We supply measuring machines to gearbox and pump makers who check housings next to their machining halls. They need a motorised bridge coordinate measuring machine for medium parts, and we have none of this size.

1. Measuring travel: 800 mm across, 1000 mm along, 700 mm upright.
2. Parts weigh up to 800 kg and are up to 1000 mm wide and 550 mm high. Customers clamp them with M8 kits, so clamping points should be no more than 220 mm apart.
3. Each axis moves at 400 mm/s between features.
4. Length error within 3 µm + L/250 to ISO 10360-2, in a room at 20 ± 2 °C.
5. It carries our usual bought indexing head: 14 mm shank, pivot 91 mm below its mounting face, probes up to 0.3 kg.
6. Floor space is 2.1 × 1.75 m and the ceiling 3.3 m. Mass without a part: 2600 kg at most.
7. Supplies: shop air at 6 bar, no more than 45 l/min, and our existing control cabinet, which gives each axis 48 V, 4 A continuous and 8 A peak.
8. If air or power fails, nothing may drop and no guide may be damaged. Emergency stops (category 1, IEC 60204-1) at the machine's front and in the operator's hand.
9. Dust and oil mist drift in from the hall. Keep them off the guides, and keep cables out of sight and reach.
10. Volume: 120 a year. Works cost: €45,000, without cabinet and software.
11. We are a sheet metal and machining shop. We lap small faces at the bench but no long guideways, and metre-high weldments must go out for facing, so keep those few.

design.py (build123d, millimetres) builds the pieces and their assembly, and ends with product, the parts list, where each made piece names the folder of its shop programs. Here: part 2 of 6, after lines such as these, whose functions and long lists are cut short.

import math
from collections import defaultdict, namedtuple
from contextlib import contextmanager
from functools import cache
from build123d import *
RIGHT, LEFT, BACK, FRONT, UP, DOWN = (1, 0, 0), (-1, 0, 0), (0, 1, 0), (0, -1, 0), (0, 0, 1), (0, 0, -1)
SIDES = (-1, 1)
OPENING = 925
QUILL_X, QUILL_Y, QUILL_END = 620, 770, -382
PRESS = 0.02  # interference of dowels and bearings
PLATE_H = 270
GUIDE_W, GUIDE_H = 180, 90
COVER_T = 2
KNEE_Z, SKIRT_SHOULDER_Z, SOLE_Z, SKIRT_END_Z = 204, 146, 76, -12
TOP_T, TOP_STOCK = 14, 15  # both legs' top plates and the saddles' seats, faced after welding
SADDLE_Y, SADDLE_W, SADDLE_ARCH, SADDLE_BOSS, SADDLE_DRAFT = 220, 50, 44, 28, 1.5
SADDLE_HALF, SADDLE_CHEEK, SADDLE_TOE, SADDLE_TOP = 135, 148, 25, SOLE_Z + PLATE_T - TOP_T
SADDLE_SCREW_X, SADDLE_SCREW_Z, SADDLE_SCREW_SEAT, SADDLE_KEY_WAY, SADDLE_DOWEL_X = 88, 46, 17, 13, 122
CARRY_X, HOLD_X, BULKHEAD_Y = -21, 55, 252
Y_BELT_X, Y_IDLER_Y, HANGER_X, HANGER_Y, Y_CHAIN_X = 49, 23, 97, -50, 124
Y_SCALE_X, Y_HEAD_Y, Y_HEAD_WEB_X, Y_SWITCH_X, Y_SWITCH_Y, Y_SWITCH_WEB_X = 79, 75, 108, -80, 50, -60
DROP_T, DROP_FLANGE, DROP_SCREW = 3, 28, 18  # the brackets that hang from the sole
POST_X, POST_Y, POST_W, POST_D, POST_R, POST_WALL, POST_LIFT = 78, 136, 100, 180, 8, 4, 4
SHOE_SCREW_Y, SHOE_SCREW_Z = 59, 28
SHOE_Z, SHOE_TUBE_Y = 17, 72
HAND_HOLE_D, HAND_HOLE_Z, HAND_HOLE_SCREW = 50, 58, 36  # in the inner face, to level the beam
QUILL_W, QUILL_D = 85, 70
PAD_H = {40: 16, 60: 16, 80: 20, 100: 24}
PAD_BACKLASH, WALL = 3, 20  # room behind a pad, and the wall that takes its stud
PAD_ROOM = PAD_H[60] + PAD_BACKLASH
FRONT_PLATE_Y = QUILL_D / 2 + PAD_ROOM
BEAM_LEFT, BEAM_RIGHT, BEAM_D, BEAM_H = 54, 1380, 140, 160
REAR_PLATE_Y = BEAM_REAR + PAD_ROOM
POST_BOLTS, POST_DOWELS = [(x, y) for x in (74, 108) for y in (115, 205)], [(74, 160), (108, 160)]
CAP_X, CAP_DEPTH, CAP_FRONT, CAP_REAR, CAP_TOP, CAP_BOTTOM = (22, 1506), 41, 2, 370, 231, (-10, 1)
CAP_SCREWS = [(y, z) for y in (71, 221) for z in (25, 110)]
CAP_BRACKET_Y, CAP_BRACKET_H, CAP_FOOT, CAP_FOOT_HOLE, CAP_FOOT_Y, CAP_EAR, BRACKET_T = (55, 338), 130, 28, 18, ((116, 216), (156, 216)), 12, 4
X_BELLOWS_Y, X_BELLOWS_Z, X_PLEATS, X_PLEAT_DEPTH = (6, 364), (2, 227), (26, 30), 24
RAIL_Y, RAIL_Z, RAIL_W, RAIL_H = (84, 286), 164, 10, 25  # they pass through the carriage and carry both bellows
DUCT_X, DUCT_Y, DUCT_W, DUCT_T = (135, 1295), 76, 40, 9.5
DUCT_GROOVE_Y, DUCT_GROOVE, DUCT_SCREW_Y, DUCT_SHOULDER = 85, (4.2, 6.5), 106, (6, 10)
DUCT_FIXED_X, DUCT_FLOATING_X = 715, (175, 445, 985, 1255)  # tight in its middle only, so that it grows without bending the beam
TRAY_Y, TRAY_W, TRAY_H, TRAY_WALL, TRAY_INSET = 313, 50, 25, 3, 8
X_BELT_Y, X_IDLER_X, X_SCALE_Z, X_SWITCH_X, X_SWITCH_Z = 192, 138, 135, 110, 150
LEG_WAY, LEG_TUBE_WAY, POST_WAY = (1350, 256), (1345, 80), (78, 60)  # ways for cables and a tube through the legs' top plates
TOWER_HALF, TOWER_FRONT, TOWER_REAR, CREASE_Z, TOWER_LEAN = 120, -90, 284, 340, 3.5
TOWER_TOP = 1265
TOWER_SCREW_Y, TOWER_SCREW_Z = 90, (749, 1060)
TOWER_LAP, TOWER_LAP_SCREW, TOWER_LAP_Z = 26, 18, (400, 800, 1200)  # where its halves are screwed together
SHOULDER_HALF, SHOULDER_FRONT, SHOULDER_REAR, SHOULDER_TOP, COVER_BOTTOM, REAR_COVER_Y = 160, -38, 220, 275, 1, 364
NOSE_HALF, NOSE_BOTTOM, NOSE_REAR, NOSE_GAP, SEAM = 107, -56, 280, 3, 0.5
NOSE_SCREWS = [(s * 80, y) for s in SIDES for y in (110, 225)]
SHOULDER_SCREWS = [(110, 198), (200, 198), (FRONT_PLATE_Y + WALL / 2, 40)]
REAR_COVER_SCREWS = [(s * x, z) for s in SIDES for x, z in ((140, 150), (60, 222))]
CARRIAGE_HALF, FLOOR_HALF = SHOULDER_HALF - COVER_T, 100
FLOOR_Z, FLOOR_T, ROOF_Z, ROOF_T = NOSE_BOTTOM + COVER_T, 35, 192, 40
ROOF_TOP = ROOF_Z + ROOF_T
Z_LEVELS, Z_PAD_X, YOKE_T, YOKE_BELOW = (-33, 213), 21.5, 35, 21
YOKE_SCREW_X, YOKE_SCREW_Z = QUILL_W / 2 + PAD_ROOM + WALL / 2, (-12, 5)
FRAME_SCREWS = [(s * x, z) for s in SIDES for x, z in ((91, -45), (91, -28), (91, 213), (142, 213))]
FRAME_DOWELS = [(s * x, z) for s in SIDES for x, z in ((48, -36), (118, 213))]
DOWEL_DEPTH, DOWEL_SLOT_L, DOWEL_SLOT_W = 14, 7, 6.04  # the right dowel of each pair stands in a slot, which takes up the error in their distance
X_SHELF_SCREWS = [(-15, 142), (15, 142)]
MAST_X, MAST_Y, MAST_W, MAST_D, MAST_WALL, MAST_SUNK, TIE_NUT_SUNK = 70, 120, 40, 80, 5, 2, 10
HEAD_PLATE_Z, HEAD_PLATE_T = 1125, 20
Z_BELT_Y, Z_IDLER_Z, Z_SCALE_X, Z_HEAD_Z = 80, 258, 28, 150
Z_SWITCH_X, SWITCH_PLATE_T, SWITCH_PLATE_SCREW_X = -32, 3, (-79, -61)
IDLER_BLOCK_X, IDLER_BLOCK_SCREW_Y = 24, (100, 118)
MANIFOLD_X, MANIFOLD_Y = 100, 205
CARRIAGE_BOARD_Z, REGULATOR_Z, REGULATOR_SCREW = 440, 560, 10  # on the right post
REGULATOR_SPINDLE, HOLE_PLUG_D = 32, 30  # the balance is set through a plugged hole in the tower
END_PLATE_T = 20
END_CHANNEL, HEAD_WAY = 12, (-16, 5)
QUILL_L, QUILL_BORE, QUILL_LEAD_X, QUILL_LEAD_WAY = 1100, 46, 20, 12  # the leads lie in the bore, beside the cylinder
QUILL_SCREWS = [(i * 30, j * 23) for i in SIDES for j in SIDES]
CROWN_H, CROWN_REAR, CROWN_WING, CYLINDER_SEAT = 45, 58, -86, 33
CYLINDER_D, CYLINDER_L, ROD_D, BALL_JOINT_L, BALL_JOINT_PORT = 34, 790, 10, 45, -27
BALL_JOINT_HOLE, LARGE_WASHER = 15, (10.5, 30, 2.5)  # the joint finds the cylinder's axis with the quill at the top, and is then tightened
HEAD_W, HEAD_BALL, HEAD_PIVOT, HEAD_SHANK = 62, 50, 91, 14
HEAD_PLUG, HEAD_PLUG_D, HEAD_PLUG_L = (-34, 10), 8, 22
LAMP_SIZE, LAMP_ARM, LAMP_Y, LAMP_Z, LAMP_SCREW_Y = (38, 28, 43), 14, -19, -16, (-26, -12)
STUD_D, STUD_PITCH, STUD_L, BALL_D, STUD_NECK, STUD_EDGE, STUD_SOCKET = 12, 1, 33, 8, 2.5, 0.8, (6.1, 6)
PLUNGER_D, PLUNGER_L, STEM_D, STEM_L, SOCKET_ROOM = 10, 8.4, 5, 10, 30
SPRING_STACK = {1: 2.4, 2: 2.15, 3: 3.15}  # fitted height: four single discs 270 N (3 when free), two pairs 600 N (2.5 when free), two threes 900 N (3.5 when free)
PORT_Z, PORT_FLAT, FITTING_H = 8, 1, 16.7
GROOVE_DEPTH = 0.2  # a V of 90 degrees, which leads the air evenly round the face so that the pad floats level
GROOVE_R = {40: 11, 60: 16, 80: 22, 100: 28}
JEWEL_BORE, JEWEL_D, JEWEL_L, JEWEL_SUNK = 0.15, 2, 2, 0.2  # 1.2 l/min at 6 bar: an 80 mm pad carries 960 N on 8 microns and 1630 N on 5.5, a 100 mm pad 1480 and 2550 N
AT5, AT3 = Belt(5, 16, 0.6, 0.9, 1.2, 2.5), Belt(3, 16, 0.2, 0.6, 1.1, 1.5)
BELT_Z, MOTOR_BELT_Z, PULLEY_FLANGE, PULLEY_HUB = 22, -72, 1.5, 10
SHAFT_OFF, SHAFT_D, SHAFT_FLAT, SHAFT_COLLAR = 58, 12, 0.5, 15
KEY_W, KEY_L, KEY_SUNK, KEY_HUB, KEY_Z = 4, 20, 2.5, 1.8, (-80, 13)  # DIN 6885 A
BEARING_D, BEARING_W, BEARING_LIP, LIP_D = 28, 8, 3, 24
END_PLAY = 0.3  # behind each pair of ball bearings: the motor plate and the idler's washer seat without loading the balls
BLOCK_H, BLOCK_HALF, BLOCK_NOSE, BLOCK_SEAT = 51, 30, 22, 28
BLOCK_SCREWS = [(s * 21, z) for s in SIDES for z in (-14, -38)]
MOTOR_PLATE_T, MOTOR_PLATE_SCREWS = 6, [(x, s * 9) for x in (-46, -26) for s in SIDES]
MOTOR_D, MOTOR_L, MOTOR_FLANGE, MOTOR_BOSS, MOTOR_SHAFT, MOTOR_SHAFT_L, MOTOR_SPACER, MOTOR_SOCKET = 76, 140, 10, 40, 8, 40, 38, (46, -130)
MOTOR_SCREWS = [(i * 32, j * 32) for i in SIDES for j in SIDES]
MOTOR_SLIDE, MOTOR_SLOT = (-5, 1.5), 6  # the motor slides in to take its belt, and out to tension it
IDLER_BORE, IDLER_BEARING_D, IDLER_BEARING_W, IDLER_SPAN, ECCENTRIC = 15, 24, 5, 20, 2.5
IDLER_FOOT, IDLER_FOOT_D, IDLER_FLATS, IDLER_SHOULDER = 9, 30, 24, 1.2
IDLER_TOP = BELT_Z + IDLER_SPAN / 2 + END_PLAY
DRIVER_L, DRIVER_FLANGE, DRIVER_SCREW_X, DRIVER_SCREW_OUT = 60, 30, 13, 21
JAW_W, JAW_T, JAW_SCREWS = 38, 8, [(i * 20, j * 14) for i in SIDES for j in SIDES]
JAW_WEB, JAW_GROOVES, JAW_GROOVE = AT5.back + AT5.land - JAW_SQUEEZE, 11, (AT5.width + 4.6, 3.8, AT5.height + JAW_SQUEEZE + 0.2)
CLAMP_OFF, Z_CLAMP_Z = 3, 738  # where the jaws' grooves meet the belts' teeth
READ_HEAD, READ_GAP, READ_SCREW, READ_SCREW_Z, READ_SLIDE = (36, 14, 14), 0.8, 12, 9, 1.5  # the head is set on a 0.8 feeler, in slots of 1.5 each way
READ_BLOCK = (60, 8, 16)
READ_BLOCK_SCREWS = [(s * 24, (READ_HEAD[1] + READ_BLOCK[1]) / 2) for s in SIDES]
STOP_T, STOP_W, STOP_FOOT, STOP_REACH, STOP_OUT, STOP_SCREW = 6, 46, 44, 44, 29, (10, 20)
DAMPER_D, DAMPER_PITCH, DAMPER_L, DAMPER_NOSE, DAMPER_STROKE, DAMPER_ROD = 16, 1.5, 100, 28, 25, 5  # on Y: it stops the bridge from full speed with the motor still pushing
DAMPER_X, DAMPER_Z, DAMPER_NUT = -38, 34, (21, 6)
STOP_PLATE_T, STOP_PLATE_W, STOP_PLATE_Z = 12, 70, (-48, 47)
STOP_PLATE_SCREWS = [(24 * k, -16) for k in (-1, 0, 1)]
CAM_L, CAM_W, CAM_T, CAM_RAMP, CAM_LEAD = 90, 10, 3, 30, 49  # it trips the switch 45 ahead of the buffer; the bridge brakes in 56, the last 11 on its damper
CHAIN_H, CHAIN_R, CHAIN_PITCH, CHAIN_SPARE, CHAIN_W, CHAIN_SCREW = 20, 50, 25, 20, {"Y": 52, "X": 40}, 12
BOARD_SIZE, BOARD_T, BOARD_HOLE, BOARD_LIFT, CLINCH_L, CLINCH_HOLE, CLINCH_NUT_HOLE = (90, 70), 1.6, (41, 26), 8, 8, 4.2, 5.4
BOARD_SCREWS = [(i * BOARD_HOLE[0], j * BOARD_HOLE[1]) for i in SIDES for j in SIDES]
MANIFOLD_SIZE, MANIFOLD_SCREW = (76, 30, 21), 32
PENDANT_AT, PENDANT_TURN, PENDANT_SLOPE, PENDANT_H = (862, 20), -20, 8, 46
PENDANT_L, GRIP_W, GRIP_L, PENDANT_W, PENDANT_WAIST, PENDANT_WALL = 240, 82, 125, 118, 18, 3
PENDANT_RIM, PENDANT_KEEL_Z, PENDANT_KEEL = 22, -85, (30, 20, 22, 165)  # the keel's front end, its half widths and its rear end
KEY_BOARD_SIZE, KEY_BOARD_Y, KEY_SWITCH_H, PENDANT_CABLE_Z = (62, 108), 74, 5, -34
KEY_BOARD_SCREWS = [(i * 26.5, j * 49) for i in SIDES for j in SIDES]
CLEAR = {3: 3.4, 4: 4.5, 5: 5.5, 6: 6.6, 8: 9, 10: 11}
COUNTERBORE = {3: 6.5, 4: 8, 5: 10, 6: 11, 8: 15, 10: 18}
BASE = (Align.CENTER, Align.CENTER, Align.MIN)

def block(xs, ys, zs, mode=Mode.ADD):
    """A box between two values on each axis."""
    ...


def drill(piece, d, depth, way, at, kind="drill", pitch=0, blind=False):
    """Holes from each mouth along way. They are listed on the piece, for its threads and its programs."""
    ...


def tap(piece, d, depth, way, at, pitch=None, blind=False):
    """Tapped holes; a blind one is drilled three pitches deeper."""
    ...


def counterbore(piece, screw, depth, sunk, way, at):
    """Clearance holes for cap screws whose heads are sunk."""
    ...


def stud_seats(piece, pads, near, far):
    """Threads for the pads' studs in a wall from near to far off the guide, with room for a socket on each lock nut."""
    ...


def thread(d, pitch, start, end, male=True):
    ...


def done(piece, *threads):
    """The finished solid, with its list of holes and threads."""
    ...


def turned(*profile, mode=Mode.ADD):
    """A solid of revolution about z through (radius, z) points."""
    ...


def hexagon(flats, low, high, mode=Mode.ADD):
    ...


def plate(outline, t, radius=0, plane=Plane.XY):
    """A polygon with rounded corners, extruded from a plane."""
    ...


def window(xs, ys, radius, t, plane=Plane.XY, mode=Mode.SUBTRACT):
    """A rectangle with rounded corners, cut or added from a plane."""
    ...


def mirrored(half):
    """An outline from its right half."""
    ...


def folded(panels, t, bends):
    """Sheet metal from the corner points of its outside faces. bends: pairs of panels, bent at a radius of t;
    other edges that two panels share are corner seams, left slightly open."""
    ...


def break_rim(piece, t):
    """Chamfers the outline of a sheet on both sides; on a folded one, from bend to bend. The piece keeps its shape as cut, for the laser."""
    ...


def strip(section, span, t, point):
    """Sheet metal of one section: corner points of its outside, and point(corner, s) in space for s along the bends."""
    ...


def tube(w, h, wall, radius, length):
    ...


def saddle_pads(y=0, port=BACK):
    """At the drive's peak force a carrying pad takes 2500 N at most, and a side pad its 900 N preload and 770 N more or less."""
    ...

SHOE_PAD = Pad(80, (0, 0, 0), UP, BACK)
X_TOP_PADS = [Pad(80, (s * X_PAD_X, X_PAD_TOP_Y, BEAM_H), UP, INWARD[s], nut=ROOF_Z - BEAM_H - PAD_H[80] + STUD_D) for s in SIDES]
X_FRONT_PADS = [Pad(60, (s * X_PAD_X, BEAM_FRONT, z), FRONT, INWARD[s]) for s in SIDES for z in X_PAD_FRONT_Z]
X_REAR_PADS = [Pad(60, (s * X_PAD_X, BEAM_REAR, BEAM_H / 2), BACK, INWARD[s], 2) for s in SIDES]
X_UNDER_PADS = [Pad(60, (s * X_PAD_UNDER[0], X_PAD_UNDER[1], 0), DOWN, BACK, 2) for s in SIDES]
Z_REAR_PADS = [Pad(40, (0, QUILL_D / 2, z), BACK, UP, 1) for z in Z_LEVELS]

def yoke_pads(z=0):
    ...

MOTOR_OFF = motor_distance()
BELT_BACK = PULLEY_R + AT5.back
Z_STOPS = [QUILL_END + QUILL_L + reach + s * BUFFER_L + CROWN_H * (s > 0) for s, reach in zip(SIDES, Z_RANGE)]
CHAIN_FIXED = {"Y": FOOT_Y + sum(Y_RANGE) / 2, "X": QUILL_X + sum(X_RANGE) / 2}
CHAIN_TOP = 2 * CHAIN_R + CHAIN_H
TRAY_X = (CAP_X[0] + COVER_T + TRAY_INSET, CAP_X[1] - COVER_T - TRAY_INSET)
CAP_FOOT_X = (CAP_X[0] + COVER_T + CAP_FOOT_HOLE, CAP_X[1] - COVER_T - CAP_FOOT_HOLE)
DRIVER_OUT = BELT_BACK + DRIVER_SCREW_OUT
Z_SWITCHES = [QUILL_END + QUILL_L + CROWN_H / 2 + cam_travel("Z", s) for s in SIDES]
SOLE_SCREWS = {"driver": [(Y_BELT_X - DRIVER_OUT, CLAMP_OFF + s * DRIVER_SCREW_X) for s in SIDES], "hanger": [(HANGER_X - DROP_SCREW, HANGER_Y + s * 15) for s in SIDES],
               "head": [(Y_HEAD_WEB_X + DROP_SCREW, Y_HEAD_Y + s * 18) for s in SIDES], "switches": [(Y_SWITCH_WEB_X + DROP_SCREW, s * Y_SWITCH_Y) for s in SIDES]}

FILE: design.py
def saddle_casting(stock=0):
    """The saddle as cast, parted at y = 0, with stock on its top."""
    inner, toe, top = GUIDE_W / 2 + PAD_H[80] + PAD_BACKLASH, -GUIDE_H - PAD_ROOM, SADDLE_TOP + stock
    boss, low = PAD_H[100] + PAD_BACKLASH, -GUIDE_H / 2 - 24
    outline = [(-SADDLE_HALF, top), (-SADDLE_HALF, SOLE_Z - 8), (-SADDLE_CHEEK, SADDLE_ARCH), (-SADDLE_CHEEK, low), (-inner, low), (-inner, SADDLE_ARCH),
               (CARRY_X - SADDLE_BOSS - 12, SADDLE_ARCH), (CARRY_X - SADDLE_BOSS, boss), (CARRY_X + SADDLE_BOSS, boss), (CARRY_X + SADDLE_BOSS + 12, SADDLE_ARCH),
               (inner, SADDLE_ARCH), (inner, toe), (HOLD_X - 22, toe), (HOLD_X - 22, toe - SADDLE_TOE), (SADDLE_HALF, toe - SADDLE_TOE), (SADDLE_HALF, top)]
    with BuildPart() as casting:
        with BuildSketch(Plane.XZ) as section:
            Polygon(*outline, align=None)
            fillet(section.vertices().filter_by_position(Axis.Y, -200, SOLE_Z - 1), 6)
        extrude(amount=SADDLE_W / 2, taper=SADDLE_DRAFT)
        mirror(about=Plane.XZ)
    return casting.part


@cache
def make_saddle():
    carry, left, right, hold = saddle_pads()
    side_room = PAD_H[left.d] + PAD_BACKLASH
    with BuildPart() as saddle:  # wraps the Y guide, and is screwed to its seat from below
        add(saddle_casting(4))
        split(bisect_by=Plane.XY.offset(SADDLE_TOP), keep=Keep.BOTTOM)
        for s in SIDES:  # seats of the screws' heads
            window([s * SADDLE_SCREW_X + k * SADDLE_SCREW_SEAT for k in SIDES], (SADDLE_SCREW_Z - 20, SADDLE_SCREW_Z), 7, SADDLE_W, Plane.XZ.offset(-SADDLE_W / 2))
        stud_seats(saddle, [carry], PAD_H[carry.d] + PAD_BACKLASH, SADDLE_TOP)
        stud_seats(saddle, [left], side_room, SADDLE_CHEEK - GUIDE_W / 2)
        stud_seats(saddle, [right], side_room, SADDLE_HALF - GUIDE_W / 2)
        stud_seats(saddle, [hold], PAD_ROOM, PAD_ROOM + SADDLE_TOE)
        drill(saddle, CLEAR[10], SADDLE_TOP - SADDLE_SCREW_Z, DOWN, [(s * SADDLE_SCREW_X, 0, SADDLE_TOP) for s in SIDES])
        drill(saddle, SADDLE_KEY_WAY, SADDLE_TOE, UP, [(SADDLE_SCREW_X, 0, -GUIDE_H - PAD_ROOM - SADDLE_TOE)])  # the key reaches its screw through the toe
        drill(saddle, 8 - PRESS, 16, DOWN, [(s * SADDLE_DOWEL_X, 0, SADDLE_TOP) for s in SIDES], "ream", blind=True)
    return done(saddle)


@cache
def make_y_chain_hanger():
    low = -PLATE_H + CHAIN_TOP
    section = [(HANGER_X - DROP_FLANGE, SOLE_Z), (HANGER_X + BRACKET_T, SOLE_Z), (HANGER_X + BRACKET_T, low + BRACKET_T), (Y_CHAIN_X + 22, low + BRACKET_T)]
    with BuildPart() as hanger:
        add(strip(section, [HANGER_Y + s * 2 * CHAIN_SCREW for s in SIDES], BRACKET_T, lambda p, y: (p[0], y, p[1])))
        drill(hanger, CLEAR[5], BRACKET_T, DOWN, [(x, y, SOLE_Z) for x, y in SOLE_SCREWS["hanger"]])
        drill(hanger, CLEAR[4], BRACKET_T, UP, [(Y_CHAIN_X + s * CHAIN_SCREW, HANGER_Y - CHAIN_SCREW, low) for s in SIDES])
    return done(hanger)


def drop_bracket(web, toe, span):
    """A Z that hangs from the sole, with its lower flange over the guide."""
    section = [(web + DROP_FLANGE, SOLE_Z), (web - DROP_T, SOLE_Z), (web - DROP_T, PAD_ROOM + DROP_T), (toe, PAD_ROOM + DROP_T)]
    return strip(section, span, DROP_T, lambda p, y: (p[0], y, p[1]))


@cache
def make_read_head_bracket():
    with BuildPart() as bracket:
        add(drop_bracket(Y_HEAD_WEB_X, Y_SCALE_X + 4, [Y_HEAD_Y + s * READ_BLOCK[0] / 2 for s in SIDES]))
        drill(bracket, CLEAR[5], DROP_T, DOWN, [(x, y, SOLE_Z) for x, y in SOLE_SCREWS["head"]])
        drill(bracket, CLEAR[3], DROP_T, UP, [(Y_SCALE_X + across, Y_HEAD_Y + along, PAD_ROOM) for along, across in READ_BLOCK_SCREWS])
    return done(bracket)


@cache
def make_switch_bracket():
    with BuildPart() as bracket:
        add(drop_bracket(Y_SWITCH_WEB_X, Y_SWITCH_X - 12, [s * (Y_SWITCH_Y + 12) for s in SIDES]))
        drill(bracket, CLEAR[5], DROP_T, DOWN, [(x, y, SOLE_Z) for x, y in SOLE_SCREWS["switches"]])
        tap(bracket, 8, DROP_T, UP, [(Y_SWITCH_X, s * Y_SWITCH_Y, PAD_ROOM) for s in SIDES], 1)
    return done(bracket)


# Support leg

@cache
def make_support_leg():
    with BuildPart() as leg:
        tube(POST_W, POST_D, POST_WALL, POST_R, OPENING - TOP_T - POST_LIFT)
        for s in SIDES:
            drill(leg, CLEAR[5], POST_WALL, (-s, 0, 0), [(s * POST_W / 2, k * SHOE_SCREW_Y, SHOE_SCREW_Z - POST_LIFT) for k in SIDES])
        drill(leg, HAND_HOLE_D, POST_WALL, LEFT, [(POST_W / 2, 0, HAND_HOLE_Z - POST_LIFT)], "flat", blind=True)
        tap(leg, 4, POST_WALL, LEFT, [(POST_W / 2, s * HAND_HOLE_SCREW, HAND_HOLE_Z - POST_LIFT) for s in SIDES])
    return done(leg)


@cache
def make_hand_hole_cover():
    w, h = HAND_HOLE_SCREW + 8, HAND_HOLE_D / 2 + 5
    with BuildPart() as cover:
        window((-w, w), (-h, h), 8, COVER_T, mode=Mode.ADD)
        drill(cover, CLEAR[4], COVER_T, UP, [(s * HAND_HOLE_SCREW, 0, 0) for s in SIDES])
    return done(cover)


@cache
def make_support_top_plate():
    def here(x, y):
        return x - POST_X, y - POST_Y, TOP_T
    with BuildPart() as top:
        window((-POST_W / 2, POST_W / 2), (-POST_D / 2, POST_D / 2), POST_R, TOP_T, mode=Mode.ADD)
        drill(top, 10, TOP_T, DOWN, [here(*POST_WAY)])  # way for the pad's tube and the sensor's lead
        drill(top, 8 - PRESS, TOP_T, DOWN, [here(x, y) for x, y in POST_DOWELS], "ream")
        tap(top, 10, TOP_T, DOWN, [here(x, y) for x, y in POST_BOLTS])
        tap(top, 5, TOP_T, DOWN, [here(CAP_FOOT_X[0], y) for y in CAP_FOOT_Y[0]])
    return done(top)


@cache
def make_support_shoe():
    w, d, near = POST_W / 2 - POST_WALL - 0.2, POST_D / 2 - POST_WALL - 0.2, PAD_H[80] + PAD_BACKLASH
    with BuildPart() as shoe:
        window((-w, w), (-d, d), 6, near + WALL - SHOE_Z, Plane.XY.offset(SHOE_Z), Mode.ADD)
        drill(shoe, 83, near - SHOE_Z, UP, [(0, 0, SHOE_Z)], "flat", blind=True)
        stud_seats(shoe, [SHOE_PAD], near, near + WALL)
        drill(shoe, 16, near + WALL - SHOE_Z, DOWN, [(0, SHOE_TUBE_Y, near + WALL)])
        for s in SIDES:
            tap(shoe, 5, 12, (-s, 0, 0), [(s * w, k * SHOE_SCREW_Y, SHOE_SCREW_Z) for k in SIDES], blind=True)
    return done(shoe)


# Air bearings

def air_pad(d):
    r, h, seat, ring = d / 2, PAD_H[d], BALL_D / math.sqrt(2), GROOVE_R[d]
    with BuildPart() as pad:  # the ball sits in a cone of 90 degrees
        turned((0, 0), (r - 0.5, 0), (r, 0.5), (r, h - 1), (r - 1, h), (seat, h), (0, h - seat))
        turned((ring - GROOVE_DEPTH, 0), (ring + GROOVE_DEPTH, 0), (ring, GROOVE_DEPTH), mode=Mode.SUBTRACT)
        block((r - PORT_FLAT, r), (-r, r), (0, h), Mode.SUBTRACT)  # seat of the fitting
        drill(pad, JEWEL_D + 0.05, JEWEL_SUNK + JEWEL_L, UP, [(ring, 0, 0)], "flat", blind=True)  # seat of the orifice
        drill(pad, JEWEL_D / 2, PORT_Z - 1.5, UP, [(ring, 0, 0)], blind=True)
        tap(pad, 5, 6, LEFT, [(r - PORT_FLAT, 0, PORT_Z)], blind=True)
        drill(pad, 4.2, r - ring + 1, LEFT, [(r - PORT_FLAT, 0, PORT_Z)], blind=True)
    return done(pad)


@cache
def make_air_pad_40():
    return air_pad(40)


@cache
def make_air_pad_60():
    return air_pad(60)


@cache
def make_air_pad_80():
    return air_pad(80)


@cache
def make_air_pad_100():
    return air_pad(100)


def threaded_end(start):
    r = STUD_D / 2
    return [(r - STUD_EDGE, start), (r, start + STUD_EDGE), (r, STUD_L - STUD_EDGE), (r - STUD_EDGE, STUD_L), (0, STUD_L)]


def key_socket(piece):
    flats, depth = STUD_SOCKET
    drill(piece, flats, depth + 2, DOWN, [(0, 0, STUD_L)], blind=True)
    hexagon(flats, STUD_L - depth, STUD_L, Mode.SUBTRACT)


@cache
def make_ball_stud():
    with BuildPart() as stud:
        turned((0, 0), (BALL_D / 2, 0), (BALL_D / 2, STUD_NECK), *threaded_end(STUD_NECK))
        Sphere(BALL_D / 2, arc_size2=0, align=(Align.CENTER, Align.CENTER, Align.MAX))
        key_socket(stud)
    return done(stud, thread(STUD_D, STUD_PITCH, (0, 0, STUD_NECK), (0, 0, STUD_L)))


@cache
def make_preload_screw():
    start = PLUNGER_L + SPRING_STACK[1]
    with BuildPart() as screw:
        turned((0, start), *threaded_end(start))
        key_socket(screw)
        drill(screw, STEM_D + 0.1, STEM_L, UP, [(0, 0, start)], blind=True)
    return done(screw, thread(STUD_D, STUD_PITCH, (0, 0, start), (0, 0, STUD_L)))


@cache
def make_preload_plunger():
    r, end = STEM_D / 2, PLUNGER_L + STEM_L
    with BuildPart() as plunger:
        turned((0, 0), (BALL_D / 2, 0), (BALL_D / 2, STUD_NECK), (PLUNGER_D / 2, STUD_NECK + 1), (PLUNGER_D / 2, PLUNGER_L), (r, PLUNGER_L), (r, end - 0.5), (r - 0.5, end), (0, end))
        Sphere(BALL_D / 2, arc_size2=0, align=(Align.CENTER, Align.CENTER, Align.MAX))
    return done(plunger)


# Beam ends and trays

def beam_cap(s):
    """At the left (-1) or right (1) end; x = 0 on its outer face."""
    low, x = CAP_BOTTOM[s > 0], -s * CAP_DEPTH
    rim = [(CAP_FRONT, low), (CAP_FRONT, CAP_TOP), (CAP_REAR, CAP_TOP), (CAP_REAR, low)]
    with BuildPart() as cap:
        add(folded([[(0, *p) for p in rim], *([(0, *a), (0, *b), (x, *b), (x, *a)] for a, b in zip(rim, rim[1:]))], COVER_T, [(0, 1), (0, 2), (0, 3)]))
        drill(cap, CLEAR[4], COVER_T, (-s, 0, 0), [(0, y, z) for y, z in CAP_SCREWS])
        break_rim(cap, COVER_T)
    return done(cap)


@cache
def make_left_beam_cap():
    return beam_cap(-1)


@cache
def make_right_beam_cap():
    return beam_cap(1)


def cap_bracket(s):
    (front, rear), x = CAP_BRACKET_Y, -s * CAP_FOOT
    ears = [(0, y + k * CAP_EAR, z) for y in RAIL_Y for k, z in ((-1, CAP_BRACKET_H), (-1, RAIL_Z), (1, RAIL_Z), (1, CAP_BRACKET_H))]
    upright = [(0, rear, 0), (0, front, 0), (0, front, CAP_BRACKET_H), *ears, (0, rear, CAP_BRACKET_H)]
    foot = [(0, front, 0), (0, rear, 0), (x, rear, 0), (x, front, 0)]
    tabs = [[(0, y - CAP_EAR, RAIL_Z), (0, y + CAP_EAR, RAIL_Z), (x, y + CAP_EAR, RAIL_Z), (x, y - CAP_EAR, RAIL_Z)] for y in RAIL_Y]
    with BuildPart() as bracket:  # its two ears carry the bellows rails
        add(folded([upright, foot, *tabs], BRACKET_T, [(0, 1), (0, 2), (0, 3)]))
        if s > 0:
            window((-CAP_FOOT - 10, -BRACKET_T - 12), (CAP_BRACKET_Y[0] - 10, 140), 3, BRACKET_T)  # clear of the X motor's lead
        drill(bracket, CLEAR[5], BRACKET_T, UP, [(-s * CAP_FOOT_HOLE, y, 0) for y in CAP_FOOT_Y[s > 0]])
        tap(bracket, 4, BRACKET_T, DOWN, [(-s * CAP_FOOT_HOLE, TRAY_Y, BRACKET_T)])
        tap(bracket, 5, BRACKET_T, DOWN, [(-s * CAP_FOOT_HOLE, y, RAIL_Z) for y in RAIL_Y])
        tap(bracket, 4, BRACKET_T, (-s, 0, 0), [(0, y, z) for y, z in CAP_SCREWS])
    return done(bracket)


@cache
def make_left_cap_bracket():
    return cap_bracket(-1)


@cache
def make_right_cap_bracket():
    return cap_bracket(1)


@cache
def make_bellows_rail():
    with BuildPart() as rail:
        block(TRAY_X, (-RAIL_W / 2, RAIL_W / 2), (0, RAIL_H))
        drill(rail, CLEAR[5], RAIL_H, UP, [(x, 0, 0) for x in CAP_FOOT_X])
    return done(rail)


@cache
def make_tube_duct():
    with BuildPart() as duct:  # its groove carries the air tube of the support leg's pad along the beam, and the lead of the leg's sensor above it
        block(DUCT_X, (DUCT_Y, DUCT_Y + DUCT_W), (-DUCT_T, 0))
        block(DUCT_X, [DUCT_GROOVE_Y + s * DUCT_GROOVE[0] / 2 for s in SIDES], (-DUCT_GROOVE[1], 0), Mode.SUBTRACT)
        drill(duct, CLEAR[5], DUCT_T, UP, [(DUCT_FIXED_X, DUCT_SCREW_Y, -DUCT_T)])
        drill(duct, DUCT_SHOULDER[0] + 1, DUCT_T, UP, [(x, DUCT_SCREW_Y, -DUCT_T) for x in DUCT_FLOATING_X])  # it floats on shoulder screws
    return done(duct)


@cache
def make_chain_tray():
    w = TRAY_W / 2
    with BuildPart() as tray:
        block(TRAY_X, (-w, w), (0, TRAY_H))
        block(TRAY_X, (TRAY_WALL - w, w - TRAY_WALL), (TRAY_WALL, TRAY_H), Mode.SUBTRACT)
        drill(tray, CLEAR[4], TRAY_WALL, UP, [(x, 0, 0) for x in CAP_FOOT_X])
        drill(tray, CLEAR[4], TRAY_WALL, UP, [(CHAIN_FIXED["X"] - CHAIN_SCREW, s * CHAIN_SCREW, 0) for s in SIDES])
    return done(tray)


# Carriage

def upright_plate(y, notch=()):
    """Front or rear plate: narrow where it passes between the legs."""
    half = [(FLOOR_HALF, FLOOR_Z), (FLOOR_HALF, COVER_BOTTOM + 1), (CARRIAGE_HALF, COVER_BOTTOM + 1), (CARRIAGE_HALF, ROOF_TOP), *notch]
    with BuildSketch(Plane.XZ.offset(-y - WALL)) as outline:
        Polygon(*mirrored(half), align=None)
        fillet([v for v in outline.vertices() if abs(v.X) < CARRIAGE_HALF - 1 and FLOOR_Z + 1 < v.Y < ROOF_TOP - 1], 10)
    extrude(outline.sketch, amount=WALL, dir=FRONT)


@cache
def make_carriage_front_plate():
    front, rear = FRONT_PLATE_Y, FRONT_PLATE_Y + WALL
    with BuildPart() as wall:
        upright_plate(front)
        for s in SIDES:
            window((s * 47, s * 84), (6, 180), 10, WALL, Plane.XZ.offset(-rear))
        stud_seats(wall, X_FRONT_PADS + Z_REAR_PADS, PAD_ROOM, PAD_ROOM + WALL)
        counterbore(wall, 6, WALL, 7, BACK, [(x, front, z) for x, z in FRAME_SCREWS])
        counterbore(wall, 6, WALL, 7, FRONT, [(s * YOKE_SCREW_X, rear, level + z) for s in SIDES for level in Z_LEVELS for z in YOKE_SCREW_Z])
        counterbore(wall, 3, WALL, 10, FRONT, [(Z_SCALE_X + across, rear, Z_HEAD_Z + along) for along, across in READ_BLOCK_SCREWS])
        drill(wall, 6 - PRESS, WALL, FRONT, [(x, rear, z) for x, z in FRAME_DOWELS], "ream")
        for s in SIDES:
            tap(wall, 4, 10, (-s, 0, 0), [(s * CARRIAGE_HALF, *SHOULDER_SCREWS[2])], blind=True)
    return done(wall)


@cache
def make_carriage_rear_plate():
    front, rear = REAR_PLATE_Y, REAR_PLATE_Y + WALL
    with BuildPart() as wall:
        upright_plate(front, [(45, ROOF_TOP), (45, BEAM_H - 2)])
        window((-75, 75), (6, 120), 10, WALL, Plane.XZ.offset(-rear))
        stud_seats(wall, X_REAR_PADS, PAD_ROOM, PAD_ROOM + WALL)
        counterbore(wall, 6, WALL, 7, FRONT, [(x, rear, z) for x, z in FRAME_SCREWS])
        counterbore(wall, 3, WALL, 10, FRONT, [(along, rear, X_SCALE_Z + across) for along, across in READ_BLOCK_SCREWS])
        tap(wall, 8, WALL, FRONT, [(s * X_SWITCH_X, rear, X_SWITCH_Z) for s in SIDES], 1)
        drill(wall, 6 - PRESS, WALL, FRONT, [(x, rear, z) for x, z in FRAME_DOWELS], "ream")
        tap(wall, 5, WALL, FRONT, [(x, rear, z) for x, z in REAR_COVER_SCREWS + X_SHELF_SCREWS])
    return done(wall)


def frame_joints(piece, low, high):
    """In the front and rear edges of the floor or the roof: threads, a hole for the left dowel and a slot for the right one."""
    (left, level), (right, _) = [(x, z) for x, z in FRAME_DOWELS if low < z < high]
    for y, way in ((FRONT_PLATE_Y + WALL, BACK), (REAR_PLATE_Y, FRONT)):
        tap(piece, 6, 14, way, [(x, y, z) for x, z in FRAME_SCREWS if low < z < high], blind=True)
        drill(piece, 6, DOWEL_DEPTH, way, [(left, y, level)], "ream", blind=True)
        with BuildSketch(Plane((right, y, level), x_dir=RIGHT, z_dir=way)) as slot:
            SlotOverall(DOWEL_SLOT_L, DOWEL_SLOT_W)
        extrude(slot.sketch, amount=DOWEL_DEPTH, dir=way, mode=Mode.SUBTRACT)


@cache
def make_carriage_floor():
    front, level = FRONT_PLATE_Y + WALL, Plane.XY.offset(FLOOR_Z)
    with BuildPart() as floor:
        block((-FLOOR_HALF, FLOOR_HALF), (front, REAR_PLATE_Y), (FLOOR_Z, FLOOR_Z + FLOOR_T))
        window((-32, 32), (front - 20, REAR_PLATE_Y - 30), 10, FLOOR_T, level)  # room for the lower rear Z stud
        stud_seats(floor, X_UNDER_PADS, PAD_ROOM, -FLOOR_Z)
        frame_joints(floor, FLOOR_Z, 0)
        tap(floor, 4, 10, UP, [(x, y, FLOOR_Z) for x, y in NOSE_SCREWS], blind=True)
    return done(floor)


def mast_pockets(z):
    for s in SIDES:
        window((s * (MAST_X - MAST_W / 2 - 0.2), s * (MAST_X + MAST_W / 2 + 0.2)), (MAST_Y - MAST_D / 2 - 0.2, MAST_Y + MAST_D / 2 + 0.2), MAST_WALL, MAST_SUNK, Plane.XY.offset(z))


TIE_RODS = [(s * MAST_X, MAST_Y) for s in SIDES]
IDLER_BLOCK_SCREWS = [(-BELT_Z - IDLER_BLOCK_X / 2, y) for y in IDLER_BLOCK_SCREW_Y]


@cache
def make_carriage_roof():
    front, level = FRONT_PLATE_Y + WALL, Plane.XY.offset(ROOF_Z)
    with BuildPart() as roof:
        block((-CARRIAGE_HALF, CARRIAGE_HALF), (front, REAR_PLATE_Y), (ROOF_Z, ROOF_TOP))
        window((-20, 20), (front - 20, front + 62), 10, ROOF_T, level)  # room for the upper rear Z stud
        window((-45, 45), (X_BELT_Y - BELT_BACK - 8, REAR_PLATE_Y + 20), 10, ROOF_T, level)  # for the belt clamp
        mast_pockets(ROOF_TOP - MAST_SUNK)
        stud_seats(roof, X_TOP_PADS, ROOF_Z - BEAM_H, ROOF_TOP - BEAM_H)
        frame_joints(roof, ROOF_Z, ROOF_TOP)
        tap(roof, 10, 20, DOWN, [(x, y, ROOF_TOP - MAST_SUNK) for x, y in TIE_RODS], blind=True)
        tap(roof, 6, 14, DOWN, [(x, y, ROOF_TOP) for x, y in IDLER_BLOCK_SCREWS], blind=True)
        tap(roof, 5, 12, DOWN, [(CLAMP_OFF + s * DRIVER_SCREW_X, X_BELT_Y - DRIVER_OUT, ROOF_TOP) for s in SIDES], blind=True)
        tap(roof, 4, 11, DOWN, [(i * MANIFOLD_X + j * MANIFOLD_SCREW, MANIFOLD_Y, ROOF_TOP) for i in SIDES for j in SIDES], blind=True)
        for s in SIDES:
            tap(roof, 4, 10, (-s, 0, 0), [(s * CARRIAGE_HALF, y, z) for y, z in SHOULDER_SCREWS[:2]], blind=True)
    return done(roof)


@cache
def make_quill_yoke():
    w, d, level = QUILL_W / 2 + PAD_ROOM, FRONT_PLATE_Y, Plane.XY.offset(-YOKE_BELOW)
    with BuildPart() as yoke:
        block((-w - WALL, w + WALL), (-d - WALL, d), (-YOKE_BELOW, YOKE_T - YOKE_BELOW))
        chamfer(yoke.edges().filter_by(Axis.Z).group_by(Axis.Y)[0], 12)
        window((-w, w), (-d, d + 20), 10, YOKE_T, level)
        stud_seats(yoke, yoke_pads(), PAD_ROOM, PAD_ROOM + WALL)
        tap(yoke, 6, 14, FRONT, [(s * YOKE_SCREW_X, d, z) for s in SIDES for z in YOKE_SCREW_Z], blind=True)
    return done(yoke)


@cache
def make_x_chain_shelf():
    low, y = BRACKET_T + TRAY_WALL + CHAIN_TOP, REAR_PLATE_Y + WALL
    with BuildPart() as shelf:
        add(strip([(y, X_SHELF_SCREWS[0][1] + 12), (y, low), (TRAY_Y + 20, low)], (-2 * CHAIN_SCREW, 2 * CHAIN_SCREW), BRACKET_T, lambda p, x: (x, *p)))
        drill(shelf, CLEAR[5], BRACKET_T, BACK, [(x, y, z) for x, z in X_SHELF_SCREWS])
        drill(shelf, CLEAR[4], BRACKET_T, UP, [(CHAIN_SCREW, TRAY_Y + s * CHAIN_SCREW, low) for s in SIDES])
    return done(shelf)


MAST_FOOT = ROOF_TOP - MAST_SUNK


def mast_post(s):
    """z = 0 at its foot; the left one (-1) carries the stops and the switches, the right one the board and the regulator."""
    with BuildPart() as post:
        tube(MAST_W, MAST_D, MAST_WALL, MAST_WALL, HEAD_PLATE_Z + MAST_SUNK - MAST_FOOT)
        tap(post, 4, MAST_WALL, (-s, 0, 0), [(s * MAST_W / 2, TOWER_SCREW_Y - MAST_Y, z - MAST_FOOT) for z in TOWER_SCREW_Z])
        if s < 0:
            tap(post, 5, MAST_WALL, BACK, [(k * STOP_SCREW[0], -MAST_D / 2, z + end * STOP_SCREW[1] - MAST_FOOT) for end, z in zip(SIDES, Z_STOPS) for k in SIDES])
            tap(post, 4, MAST_WALL, BACK, [(MAST_X + x, -MAST_D / 2, z - MAST_FOOT) for z in Z_SWITCHES for x in SWITCH_PLATE_SCREW_X])
        else:
            tap(post, 3, MAST_WALL, RIGHT, [(-MAST_W / 2, y, CARRIAGE_BOARD_Z - MAST_FOOT + z) for z, y in BOARD_SCREWS])
            tap(post, 4, MAST_WALL, FRONT, [(k * REGULATOR_SCREW, MAST_D / 2, REGULATOR_Z - MAST_FOOT) for k in SIDES])
    return done(post)


@cache
def make_left_mast_post():
    return mast_post(-1)


@cache
def make_right_mast_post():
    return mast_post(1)


@cache
def make_mast_head():
    top, level = HEAD_PLATE_Z + HEAD_PLATE_T, Plane.XY.offset(HEAD_PLATE_Z)
    with BuildPart() as head:
        plate(mirrored([(22, -22), (MAST_X + 28, 40), (MAST_X + 28, MAST_Y + MAST_D / 2 + 8)]), HEAD_PLATE_T, 8, level)
        window((-14, 14), (Z_BELT_Y - 26, Z_BELT_Y + 26), 6, HEAD_PLATE_T, level)  # the Z belt passes here
        mast_pockets(HEAD_PLATE_Z)
        drill(head, 24, TIE_NUT_SUNK, DOWN, [(x, y, top) for x, y in TIE_RODS], "flat", blind=True)
        drill(head, CLEAR[10], HEAD_PLATE_T, DOWN, [(x, y, top) for x, y in TIE_RODS])
        drill(head, BALL_JOINT_HOLE, HEAD_PLATE_T, DOWN, [(0, 0, top)])
        tap(head, 6, HEAD_PLATE_T, DOWN, [(z - BELT_Z, Z_BELT_Y + y, top) for y, z in BLOCK_SCREWS])
    return done(head)


@cache
def make_idler_block():
    h = Z_IDLER_Z - ROOF_TOP + 16
    with BuildPart() as stand:
        block((-BELT_Z - IDLER_BLOCK_X, -BELT_Z), (Z_BELT_Y - 16, IDLER_BLOCK_SCREW_Y[1] + 10), (0, h))
        counterbore(stand, 6, h, h - 18, DOWN, [(x, y, h) for x, y in IDLER_BLOCK_SCREWS])
        tap(stand, 6, IDLER_BLOCK_X, LEFT, [(-BELT_Z, Z_BELT_Y + ECCENTRIC, Z_IDLER_Z - ROOF_TOP)])
    return done(stand)

# Quill ends

@cache
def make_quill_end_plate():
    with BuildPart() as end:
        block((-QUILL_W / 2, QUILL_W / 2), (-QUILL_D / 2, QUILL_D / 2), (0, END_PLATE_T))
        chamfer(end.edges().filter_by(Axis.Z), 1)
        window((QUILL_BORE / 2 - 7, QUILL_W), (-4, 4), 3.5, END_CHANNEL, Plane.XY.offset(END_PLATE_T - END_CHANNEL))  # vents the cylinder's bore, and is the way of the lamp's lead
        with BuildSketch():  # way of the head's lead, from the bore to its plug
            SlotCenterPoint((Vector(HEAD_PLUG) + Vector(HEAD_WAY)) / 2, HEAD_PLUG, HEAD_PLUG_D + 3)
        extrude(amount=END_PLATE_T, mode=Mode.SUBTRACT)
        counterbore(end, 5, END_PLATE_T, 6, UP, [(x, y, 0) for x, y in QUILL_SCREWS])
        drill(end, HEAD_SHANK, END_PLATE_T, UP, [(0, 0, 0)], "ream")  # takes the head's shank
        tap(end, 6, QUILL_D / 2 - HEAD_SHANK / 2 + 1, FRONT, [(0, QUILL_D / 2, END_PLATE_T / 2)])
        tap(end, 3, 5.5, LEFT, [(QUILL_W / 2, y, END_PLATE_T / 2) for y in LAMP_SCREW_Y], blind=True)
    return done(end)


@cache
def make_quill_crown():
    side, w, d = SOLE_Z - BRACKET_T - BELT_Z, QUILL_W / 2, QUILL_D / 2
    with BuildPart() as crown:  # its wing strikes the Z stops
        with BuildSketch():
            Polygon((-w, -d), (side, -d), (side, CROWN_REAR), (CROWN_WING, CROWN_REAR), (CROWN_WING, d), (-w, d - 30), align=None)
            chamfer(vertices().group_by(Axis.X)[-1], 3)
            fillet(vertices().sort_by_distance((-w, d - 30, 0))[0], 10)
        extrude(amount=CROWN_H)
        drill(crown, QUILL_BORE, CYLINDER_SEAT, UP, [(0, 0, 0)], "flat", blind=True)
        drill(crown, 22.5, CROWN_H - CYLINDER_SEAT, DOWN, [(0, 0, CROWN_H)])
        drill(crown, QUILL_LEAD_WAY, CROWN_H, DOWN, [(s * (CYLINDER_D + QUILL_LEAD_WAY) / 2, 0, CROWN_H) for s in SIDES])
        counterbore(crown, 5, CROWN_H, 26, DOWN, [(x, y, CROWN_H) for x, y in QUILL_SCREWS])
        tap(crown, 5, 11, LEFT, [(side, Z_BELT_Y - DRIVER_OUT, Z_CLAMP_Z - QUILL_END - QUILL_L + s * DRIVER_SCREW_X) for s in SIDES], blind=True)
    return done(crown)


# Covers of the carriage

TOWER_Y = (TOWER_FRONT + TOWER_REAR) / 2


def tower_depth(z):
    return (TOWER_REAR - TOWER_FRONT) / 2 - (z - CREASE_Z) * math.tan(math.radians(TOWER_LEAN))


def on_tower_rear(x, z):
    """A place on the outside of the leaning rear face."""
    lean = math.radians(TOWER_LEAN)
    return Plane((x, tower_depth(z), z), x_dir=RIGHT, z_dir=(0, math.cos(lean), math.sin(lean)))


TOWER_PLUG = on_tower_rear(MAST_X, REGULATOR_Z + REGULATOR_SPINDLE)  # in line with the regulator's spindle
TOWER_LAP_SCREWS = [seat for z in TOWER_LAP_Z for seat in (Plane((TOWER_HALF, TOWER_LAP_SCREW - tower_depth(z), z), z_dir=RIGHT), on_tower_rear(TOWER_LAP_SCREW - TOWER_HALF, z))]
TOWER_INSIDE = COVER_T / math.cos(math.radians(TOWER_LEAN))


def tower_panel(*edges):
    """Between two edges that lean with the tower; each has its x, its end (-1 is the front) and how far it lies in from that end."""
    a, b = ([(x, s * (tower_depth(z) - inset), z) for z in (CREASE_Z + SEAM, TOWER_TOP - COVER_T)] for x, s, inset in edges)
    return a + b[::-1]


@cache
def make_tower_front():
    """The front and the left side, from the tower's middle, with two laps that lie inside the rear half."""
    w, lap = TOWER_HALF, TOWER_HALF - COVER_T
    edges = [(lap, -1, TOWER_LAP), (lap, -1, 0), (-w, -1, 0), (-w, 1, TOWER_INSIDE), (TOWER_LAP - w, 1, TOWER_INSIDE)]
    with BuildPart() as half:
        add(folded([tower_panel(a, b) for a, b in zip(edges, edges[1:])], COVER_T, [(1, 0), (1, 2), (2, 3)]))
        drill(half, CLEAR[4], COVER_T, RIGHT, [(-w, TOWER_SCREW_Y - TOWER_Y, z) for z in TOWER_SCREW_Z])
        for seat in TOWER_LAP_SCREWS:
            drill(half, CLINCH_NUT_HOLE, COVER_T, -seat.z_dir, [seat.offset(-COVER_T).origin])
        break_rim(half, COVER_T)
    return done(half)


@cache
def make_tower_rear():
    """The rear and the right side. It comes off backward, and bares the Z drive."""
    w = TOWER_HALF
    edges = [(w, -1, SEAM), (w, 1, 0), (SEAM - w, 1, 0)]
    with BuildPart() as half:
        add(folded([tower_panel(a, b) for a, b in zip(edges, edges[1:])], COVER_T, [(0, 1)]))
        drill(half, CLEAR[4], COVER_T, LEFT, [(w, TOWER_SCREW_Y - TOWER_Y, z) for z in TOWER_SCREW_Z])
        for seat in TOWER_LAP_SCREWS:
            drill(half, CLEAR[4], COVER_T, -seat.z_dir, [seat.origin])
        drill(half, HOLE_PLUG_D, COVER_T, -TOWER_PLUG.z_dir, [TOWER_PLUG.origin])
        break_rim(half, COVER_T)
    return done(half)


@cache
def make_tower_lid():
    d = round(tower_depth(TOWER_TOP))
    with BuildPart() as lid:
        window((-TOWER_HALF, TOWER_HALF), (-d, d), 2 * COVER_T, COVER_T, mode=Mode.ADD)
        for k in range(-3, 4):  # vents over the Z motor
            window((20 * k - 2.5, 20 * k + 2.5), (40, 105), 2, COVER_T)
    return done(lid)


def shoulder(s):
    x, root, rear, low = s * SHOULDER_HALF, s * TOWER_HALF, SHOULDER_REAR - SEAM, COVER_BOTTOM + SEAM
    outer = [(x, SHOULDER_FRONT, low), (x, SHOULDER_FRONT, SHOULDER_TOP), (x, rear, SHOULDER_TOP), (x, rear, ROOF_Z), (x, FRONT_PLATE_Y + WALL, ROOF_Z), (x, FRONT_PLATE_Y + WALL, low)]
    peak = Vector(root, TOWER_FRONT + 2 * SEAM, CREASE_Z)
    top = [outer[1], peak, (root, rear, CREASE_Z), outer[2]]
    short = peak + (Vector(outer[1]) - peak) * 0.045  # the front facet stops at the nose cover's edge
    front = [outer[0], (short.X, short.Y, low), short, outer[1]]
    with BuildPart() as cover:
        add(folded([outer, top, front], COVER_T, [(0, 1), (0, 2)]))
        drill(cover, CLEAR[4], COVER_T, (-s, 0, 0), [(x, y, z) for y, z in SHOULDER_SCREWS])
        break_rim(cover, COVER_T)
    return done(cover)


@cache
def make_left_shoulder():
    return shoulder(-1)


@cache
def make_right_shoulder():
    return shoulder(1)


@cache
def make_rear_cover():
    w, y, inner, top = SHOULDER_HALF, REAR_COVER_Y, X_BELLOWS_Y[1] - X_PLEAT_DEPTH, X_BELLOWS_Z[1] - X_PLEAT_DEPTH
    panels = [[(-w, y, COVER_BOTTOM), (w, y, COVER_BOTTOM), (w, y, SHOULDER_TOP), (-w, y, SHOULDER_TOP)],
              [(-w, y, SHOULDER_TOP), (w, y, SHOULDER_TOP), (TOWER_HALF, TOWER_REAR, CREASE_Z), (-TOWER_HALF, TOWER_REAR, CREASE_Z)]]
    for s in SIDES:
        x, root = s * w, s * TOWER_HALF
        panels.append([(x, y, COVER_BOTTOM), (x, y, SHOULDER_TOP), (x, SHOULDER_REAR, SHOULDER_TOP), (x, SHOULDER_REAR, top), (x, inner, top), (x, inner, COVER_BOTTOM)])
        panels.append([(x, y, SHOULDER_TOP), (root, TOWER_REAR, CREASE_Z), (root, SHOULDER_REAR, CREASE_Z), (x, SHOULDER_REAR, SHOULDER_TOP)])
    with BuildPart() as cover:
        add(folded(panels, COVER_T, [(0, 1), (0, 2), (0, 4), (2, 3), (4, 5)]))
        drill(cover, CLEAR[5], COVER_T, FRONT, [(x, y, z) for x, z in REAR_COVER_SCREWS])
        break_rim(cover, COVER_T)
    return done(cover)


@cache
def make_nose_cover():
    def flank(s, y, z):
        return s * (NOSE_HALF + (TOWER_HALF - NOSE_HALF) * (z - NOSE_BOTTOM) / (COVER_BOTTOM - NOSE_BOTTOM)), y, z
    low, under, (near, far), notch = NOSE_BOTTOM, -NOSE_GAP, (DUCT_Y - NOSE_GAP, DUCT_Y + DUCT_W + NOSE_GAP), -DUCT_SHOULDER[1] - 6
    side = [(TOWER_FRONT, low), (NOSE_REAR, low), (NOSE_REAR, under), (far, under), (far, notch), (near, notch), (near, COVER_BOTTOM), (TOWER_FRONT, COVER_BOTTOM)]
    floor = [flank(-1, TOWER_FRONT, low), flank(1, TOWER_FRONT, low), flank(1, NOSE_REAR, low), flank(-1, NOSE_REAR, low)]
    front = [floor[0], floor[1], flank(1, TOWER_FRONT, COVER_BOTTOM), (TOWER_HALF, TOWER_FRONT, CREASE_Z), (-TOWER_HALF, TOWER_FRONT, CREASE_Z), flank(-1, TOWER_FRONT, COVER_BOTTOM)]
    rear = [floor[3], floor[2], flank(1, NOSE_REAR, under), flank(-1, NOSE_REAR, under)]
    flanks = [[flank(s, *p) for p in side] for s in SIDES]  # close under the beam, and notched for the duct
    with BuildPart() as cover:
        add(folded([floor, front, rear, *flanks], COVER_T, [(0, 1), (0, 2), (0, 3), (0, 4)]))
        window((-QUILL_W / 2 - 4, QUILL_W / 2 + 4), (-QUILL_D / 2 - 4, QUILL_D / 2 + 4), 4, COVER_T, Plane.XY.offset(low))
        drill(cover, CLEAR[4], COVER_T, UP, [(x, y, low) for x, y in NOSE_SCREWS])
        break_rim(cover, COVER_T)
    return done(cover)


# Drive unit, the same for all three axes

@cache
def make_bearing_block():
    r, lip = BEARING_D / 2, -BEARING_LIP
    with BuildPart() as housing:
        block((-SHAFT_OFF, BLOCK_NOSE), (-BLOCK_HALF, BLOCK_HALF), (-BLOCK_H, 0))
        drill(housing, BEARING_D - PRESS, BLOCK_H + lip, UP, [(0, 0, -BLOCK_H)], "bore", blind=True)  # N7, for two 6001
        add(Solid.make_cone(r + 0.5, r, 0.5, Plane.XY.offset(-BLOCK_H)), mode=Mode.SUBTRACT)
        drill(housing, LIP_D, BEARING_LIP, DOWN, [(0, 0, 0)])
        drill(housing, COUNTERBORE[6], SHAFT_OFF + BLOCK_NOSE - BLOCK_SEAT, LEFT, [(BLOCK_NOSE, y, z) for y, z in BLOCK_SCREWS], "flat", blind=True)
        drill(housing, CLEAR[6], BLOCK_SEAT, RIGHT, [(-SHAFT_OFF, y, z) for y, z in BLOCK_SCREWS])
        tap(housing, 5, 12, UP, [(x, y, -BLOCK_H) for x, y in MOTOR_PLATE_SCREWS], blind=True)
    return done(housing)


@cache
def make_motor_plate():
    w, end = MOTOR_D / 2 + 4, round(MOTOR_OFF) + MOTOR_D / 2 + 4
    with BuildPart() as carrier:
        plate([(2 - SHAFT_OFF, -BLOCK_HALF), (BLOCK_NOSE, -BLOCK_HALF), (w, 50), (w, end), (-w, end), (2 - SHAFT_OFF, 50)], MOTOR_PLATE_T, 6)
        drill(carrier, LIP_D, MOTOR_PLATE_T, UP, [(0, 0, 0)])
        with BuildSketch():  # slots for the motor's boss and its screws
            with Locations((0, MOTOR_OFF + sum(MOTOR_SLIDE) / 2)):
                SlotCenterToCenter(MOTOR_SLIDE[1] - MOTOR_SLIDE[0], MOTOR_BOSS + 0.4, rotation=90)
                with Locations(*MOTOR_SCREWS):
                    SlotCenterToCenter(MOTOR_SLIDE[1] - MOTOR_SLIDE[0], MOTOR_SLOT, rotation=90)
        extrude(amount=MOTOR_PLATE_T, mode=Mode.SUBTRACT)
        drill(carrier, CLEAR[5], MOTOR_PLATE_T, UP, [(x, y, 0) for x, y in MOTOR_PLATE_SCREWS])
    return done(carrier)


def pulley_length(belt):
    """Of a pulley's toothed part with its flanges, to each side of the belt's middle."""
    return belt.width / 2 + 1 + PULLEY_FLANGE


SHAFT_ENDS = (MOTOR_BELT_Z - pulley_length(AT3) - PULLEY_HUB, BELT_Z + pulley_length(AT5))
SHAFT_SHOULDERS = (BEARING_W + END_PLAY - BLOCK_H, -BEARING_LIP - BEARING_W)


@cache
def make_drive_shaft():
    r, (low, high), (a, b) = SHAFT_D / 2, SHAFT_ENDS, SHAFT_SHOULDERS
    with BuildPart() as shaft:
        turned((0, low), (r - 0.5, low), (r, low + 0.5), (r, a), (SHAFT_COLLAR / 2, a), (SHAFT_COLLAR / 2, b), (r, b), (r, high - 0.5), (r - 0.5, high), (0, high))
        with BuildSketch(Plane.YZ.offset(r - KEY_SUNK)):
            with Locations(*[(0, z) for z in KEY_Z]):
                SlotOverall(KEY_L, KEY_W, rotation=90)
        extrude(amount=KEY_SUNK, mode=Mode.SUBTRACT)
    return done(shaft)


@cache
def make_idler_eccentric():
    r, low, high = IDLER_BORE / 2, BELT_Z - IDLER_SPAN / 2, IDLER_TOP
    with BuildPart() as bush:  # turned by its flats to tension the belt, then clamped by its screw
        turned((0, 0), (IDLER_FOOT_D / 2, 0), (IDLER_FOOT_D / 2, IDLER_FOOT), (r + IDLER_SHOULDER, IDLER_FOOT), (r + IDLER_SHOULDER, low), (r, low), (r, high - 0.3), (r - 0.3, high), (0, high))
        for s in SIDES:
            block((s * IDLER_FLATS / 2, s * IDLER_FOOT_D), (-IDLER_FOOT_D, IDLER_FOOT_D), (0, IDLER_FOOT), Mode.SUBTRACT)
        drill(bush, CLEAR[6], high, UP, [(0, -ECCENTRIC, 0)])
    return done(bush)


@cache
def make_belt_driver():
    """Carries the jaw; the belt runs along x with its back on y = 0."""
    with BuildPart() as driver:
        add(strip([(0, BELT_Z - JAW_W / 2), (0, SOLE_Z), (-DRIVER_FLANGE, SOLE_Z)], (-DRIVER_L / 2, DRIVER_L / 2), BRACKET_T, lambda p, x: (x, *p)))
        drill(driver, CLEAR[5], BRACKET_T, DOWN, [(s * DRIVER_SCREW_X, -DRIVER_SCREW_OUT, SOLE_Z) for s in SIDES])
        tap(driver, 4, BRACKET_T, FRONT, [(x, 0, BELT_Z + z) for x, z in JAW_SCREWS])
    return done(driver)


@cache
def make_belt_jaw():
    with BuildPart() as jaw:  # the belt runs along x; z = 0 lies on the driver
        block((-DRIVER_L / 2 + AT5.pitch / 2, DRIVER_L / 2 - AT5.pitch / 2), (-JAW_W / 2, JAW_W / 2), (0, JAW_T))
        block((-DRIVER_L, DRIVER_L), (-AT5.width / 2 - 2.6, AT5.width / 2 + 2.6), (0, JAW_WEB), Mode.SUBTRACT)
        drill(jaw, CLEAR[4], JAW_T, UP, [(x, y, 0) for x, y in JAW_SCREWS])
        with BuildSketch(Plane.XY.offset(JAW_WEB)):
            with GridLocations(AT5.pitch, 0, JAW_GROOVES, 1):
                SlotOverall(*JAW_GROOVE[:2], rotation=90)
        extrude(amount=JAW_GROOVE[2], mode=Mode.SUBTRACT)
    return done(jaw)


@cache
def make_stop_bracket():
    """Its foot lies on z = 0, and what it stops comes from -x."""
    with BuildPart() as bracket:
        add(strip([(0, STOP_REACH), (0, 0), (STOP_FOOT, 0)], (-STOP_W / 2, STOP_W / 2), STOP_T, lambda p, y: (p[0], y, p[1])))
        drill(bracket, CLEAR[5], STOP_T, UP, [(STOP_SCREW[1], s * STOP_SCREW[0], 0) for s in SIDES])
        drill(bracket, CLEAR[6], STOP_T, RIGHT, [(0, 0, STOP_OUT)])
    return done(bracket)


@cache
def make_stop_plate():
    with BuildPart() as stop:  # its heel bears on the granite, well below the screws
        window((-STOP_PLATE_W / 2, STOP_PLATE_W / 2), STOP_PLATE_Z, 5, STOP_PLATE_T, mode=Mode.ADD)
        drill(stop, CLEAR[6], STOP_PLATE_T, UP, [(x, y, 0) for x, y in STOP_PLATE_SCREWS])
        tap(stop, DAMPER_D, STOP_PLATE_T, UP, [(0, DAMPER_Z, 0)], DAMPER_PITCH)
    return done(stop)


@cache
def make_switch_cam():
    ramp = CAM_T / math.tan(math.radians(CAM_RAMP))
    with BuildPart() as cam:
        plate(mirrored([(CAM_L / 2, 0), (CAM_L / 2 - ramp, CAM_T)]), CAM_W, plane=Plane.XZ.offset(-CAM_W / 2))
    return done(cam)


@cache
def make_switch_plate():
    with BuildPart() as holder:
        window((SWITCH_PLATE_SCREW_X[0] - 8, Z_SWITCH_X + 10), (-10, 10), 3, SWITCH_PLATE_T, mode=Mode.ADD)
        drill(holder, CLEAR[4], SWITCH_PLATE_T, UP, [(x, 0, 0) for x in SWITCH_PLATE_SCREW_X])
        tap(holder, 8, SWITCH_PLATE_T, UP, [(Z_SWITCH_X, 0, 0)], 1)
    return done(holder)


@cache
def make_read_head_block():
    """Beside the head, which is clamped to it through two slots; z = 0 is the guide's face."""
    (length, t, h), near = READ_BLOCK, READ_HEAD[1] / 2
    with BuildPart() as holder:
        block((-length / 2, length / 2), (near, near + t), (PAD_ROOM - h, PAD_ROOM))
        with BuildSketch(Plane.XZ.offset(-near - t)):
            with Locations(*[(s * READ_SCREW, READ_SCREW_Z) for s in SIDES]):
                SlotCenterToCenter(2 * READ_SLIDE, CLEAR[3], rotation=90)
        extrude(amount=t, mode=Mode.SUBTRACT)
        tap(holder, 3, 8, DOWN, [(x, y, PAD_ROOM) for x, y in READ_BLOCK_SCREWS], blind=True)
    return done(holder)


# Boards

def board(size, holes):
    with BuildPart() as pcb:
        Box(*size, BOARD_T, align=BASE)
        drill(pcb, 3.2, BOARD_T, UP, [(x, y, 0) for x, y in holes])
    return done(pcb)


@cache
def make_junction_board():
    return board(BOARD_SIZE, BOARD_SCREWS)


@cache
def make_key_board():
    return board(KEY_BOARD_SIZE, KEY_BOARD_SCREWS)


# Hand controller; z = 0 is the underside of the lid

PENDANT_FLOOR = Plane((0, 0, -PENDANT_H), x_dir=RIGHT, z_dir=(0, math.sin(math.radians(PENDANT_SLOPE)), math.cos(math.radians(PENDANT_SLOPE))))


def pendant_outline(inset=0, z=0, sizes=(0, GRIP_W / 2, PENDANT_W / 2, PENDANT_L)):
    front, grip, head, rear = sizes
    half = [(grip - inset, front + inset), (grip - inset, GRIP_L + 0.4 * inset), (head - inset, GRIP_L + PENDANT_WAIST + 0.4 * inset), (head - inset, rear - inset)]
    with BuildSketch(Plane.XY.offset(z)) as outline:
        Polygon(*mirrored(half), align=None)
        fillet(outline.vertices(), 8)
    return outline.sketch


def pendant_body(inset):
    """Upright under the rim, then drawn in toward the keel."""
    with BuildPart() as body:
        loft([pendant_outline(inset), pendant_outline(inset, -PENDANT_RIM), pendant_outline(inset * 1.3, PENDANT_KEEL_Z, PENDANT_KEEL)], ruled=True)
        split(bisect_by=PENDANT_FLOOR.offset(inset))
    return body.part
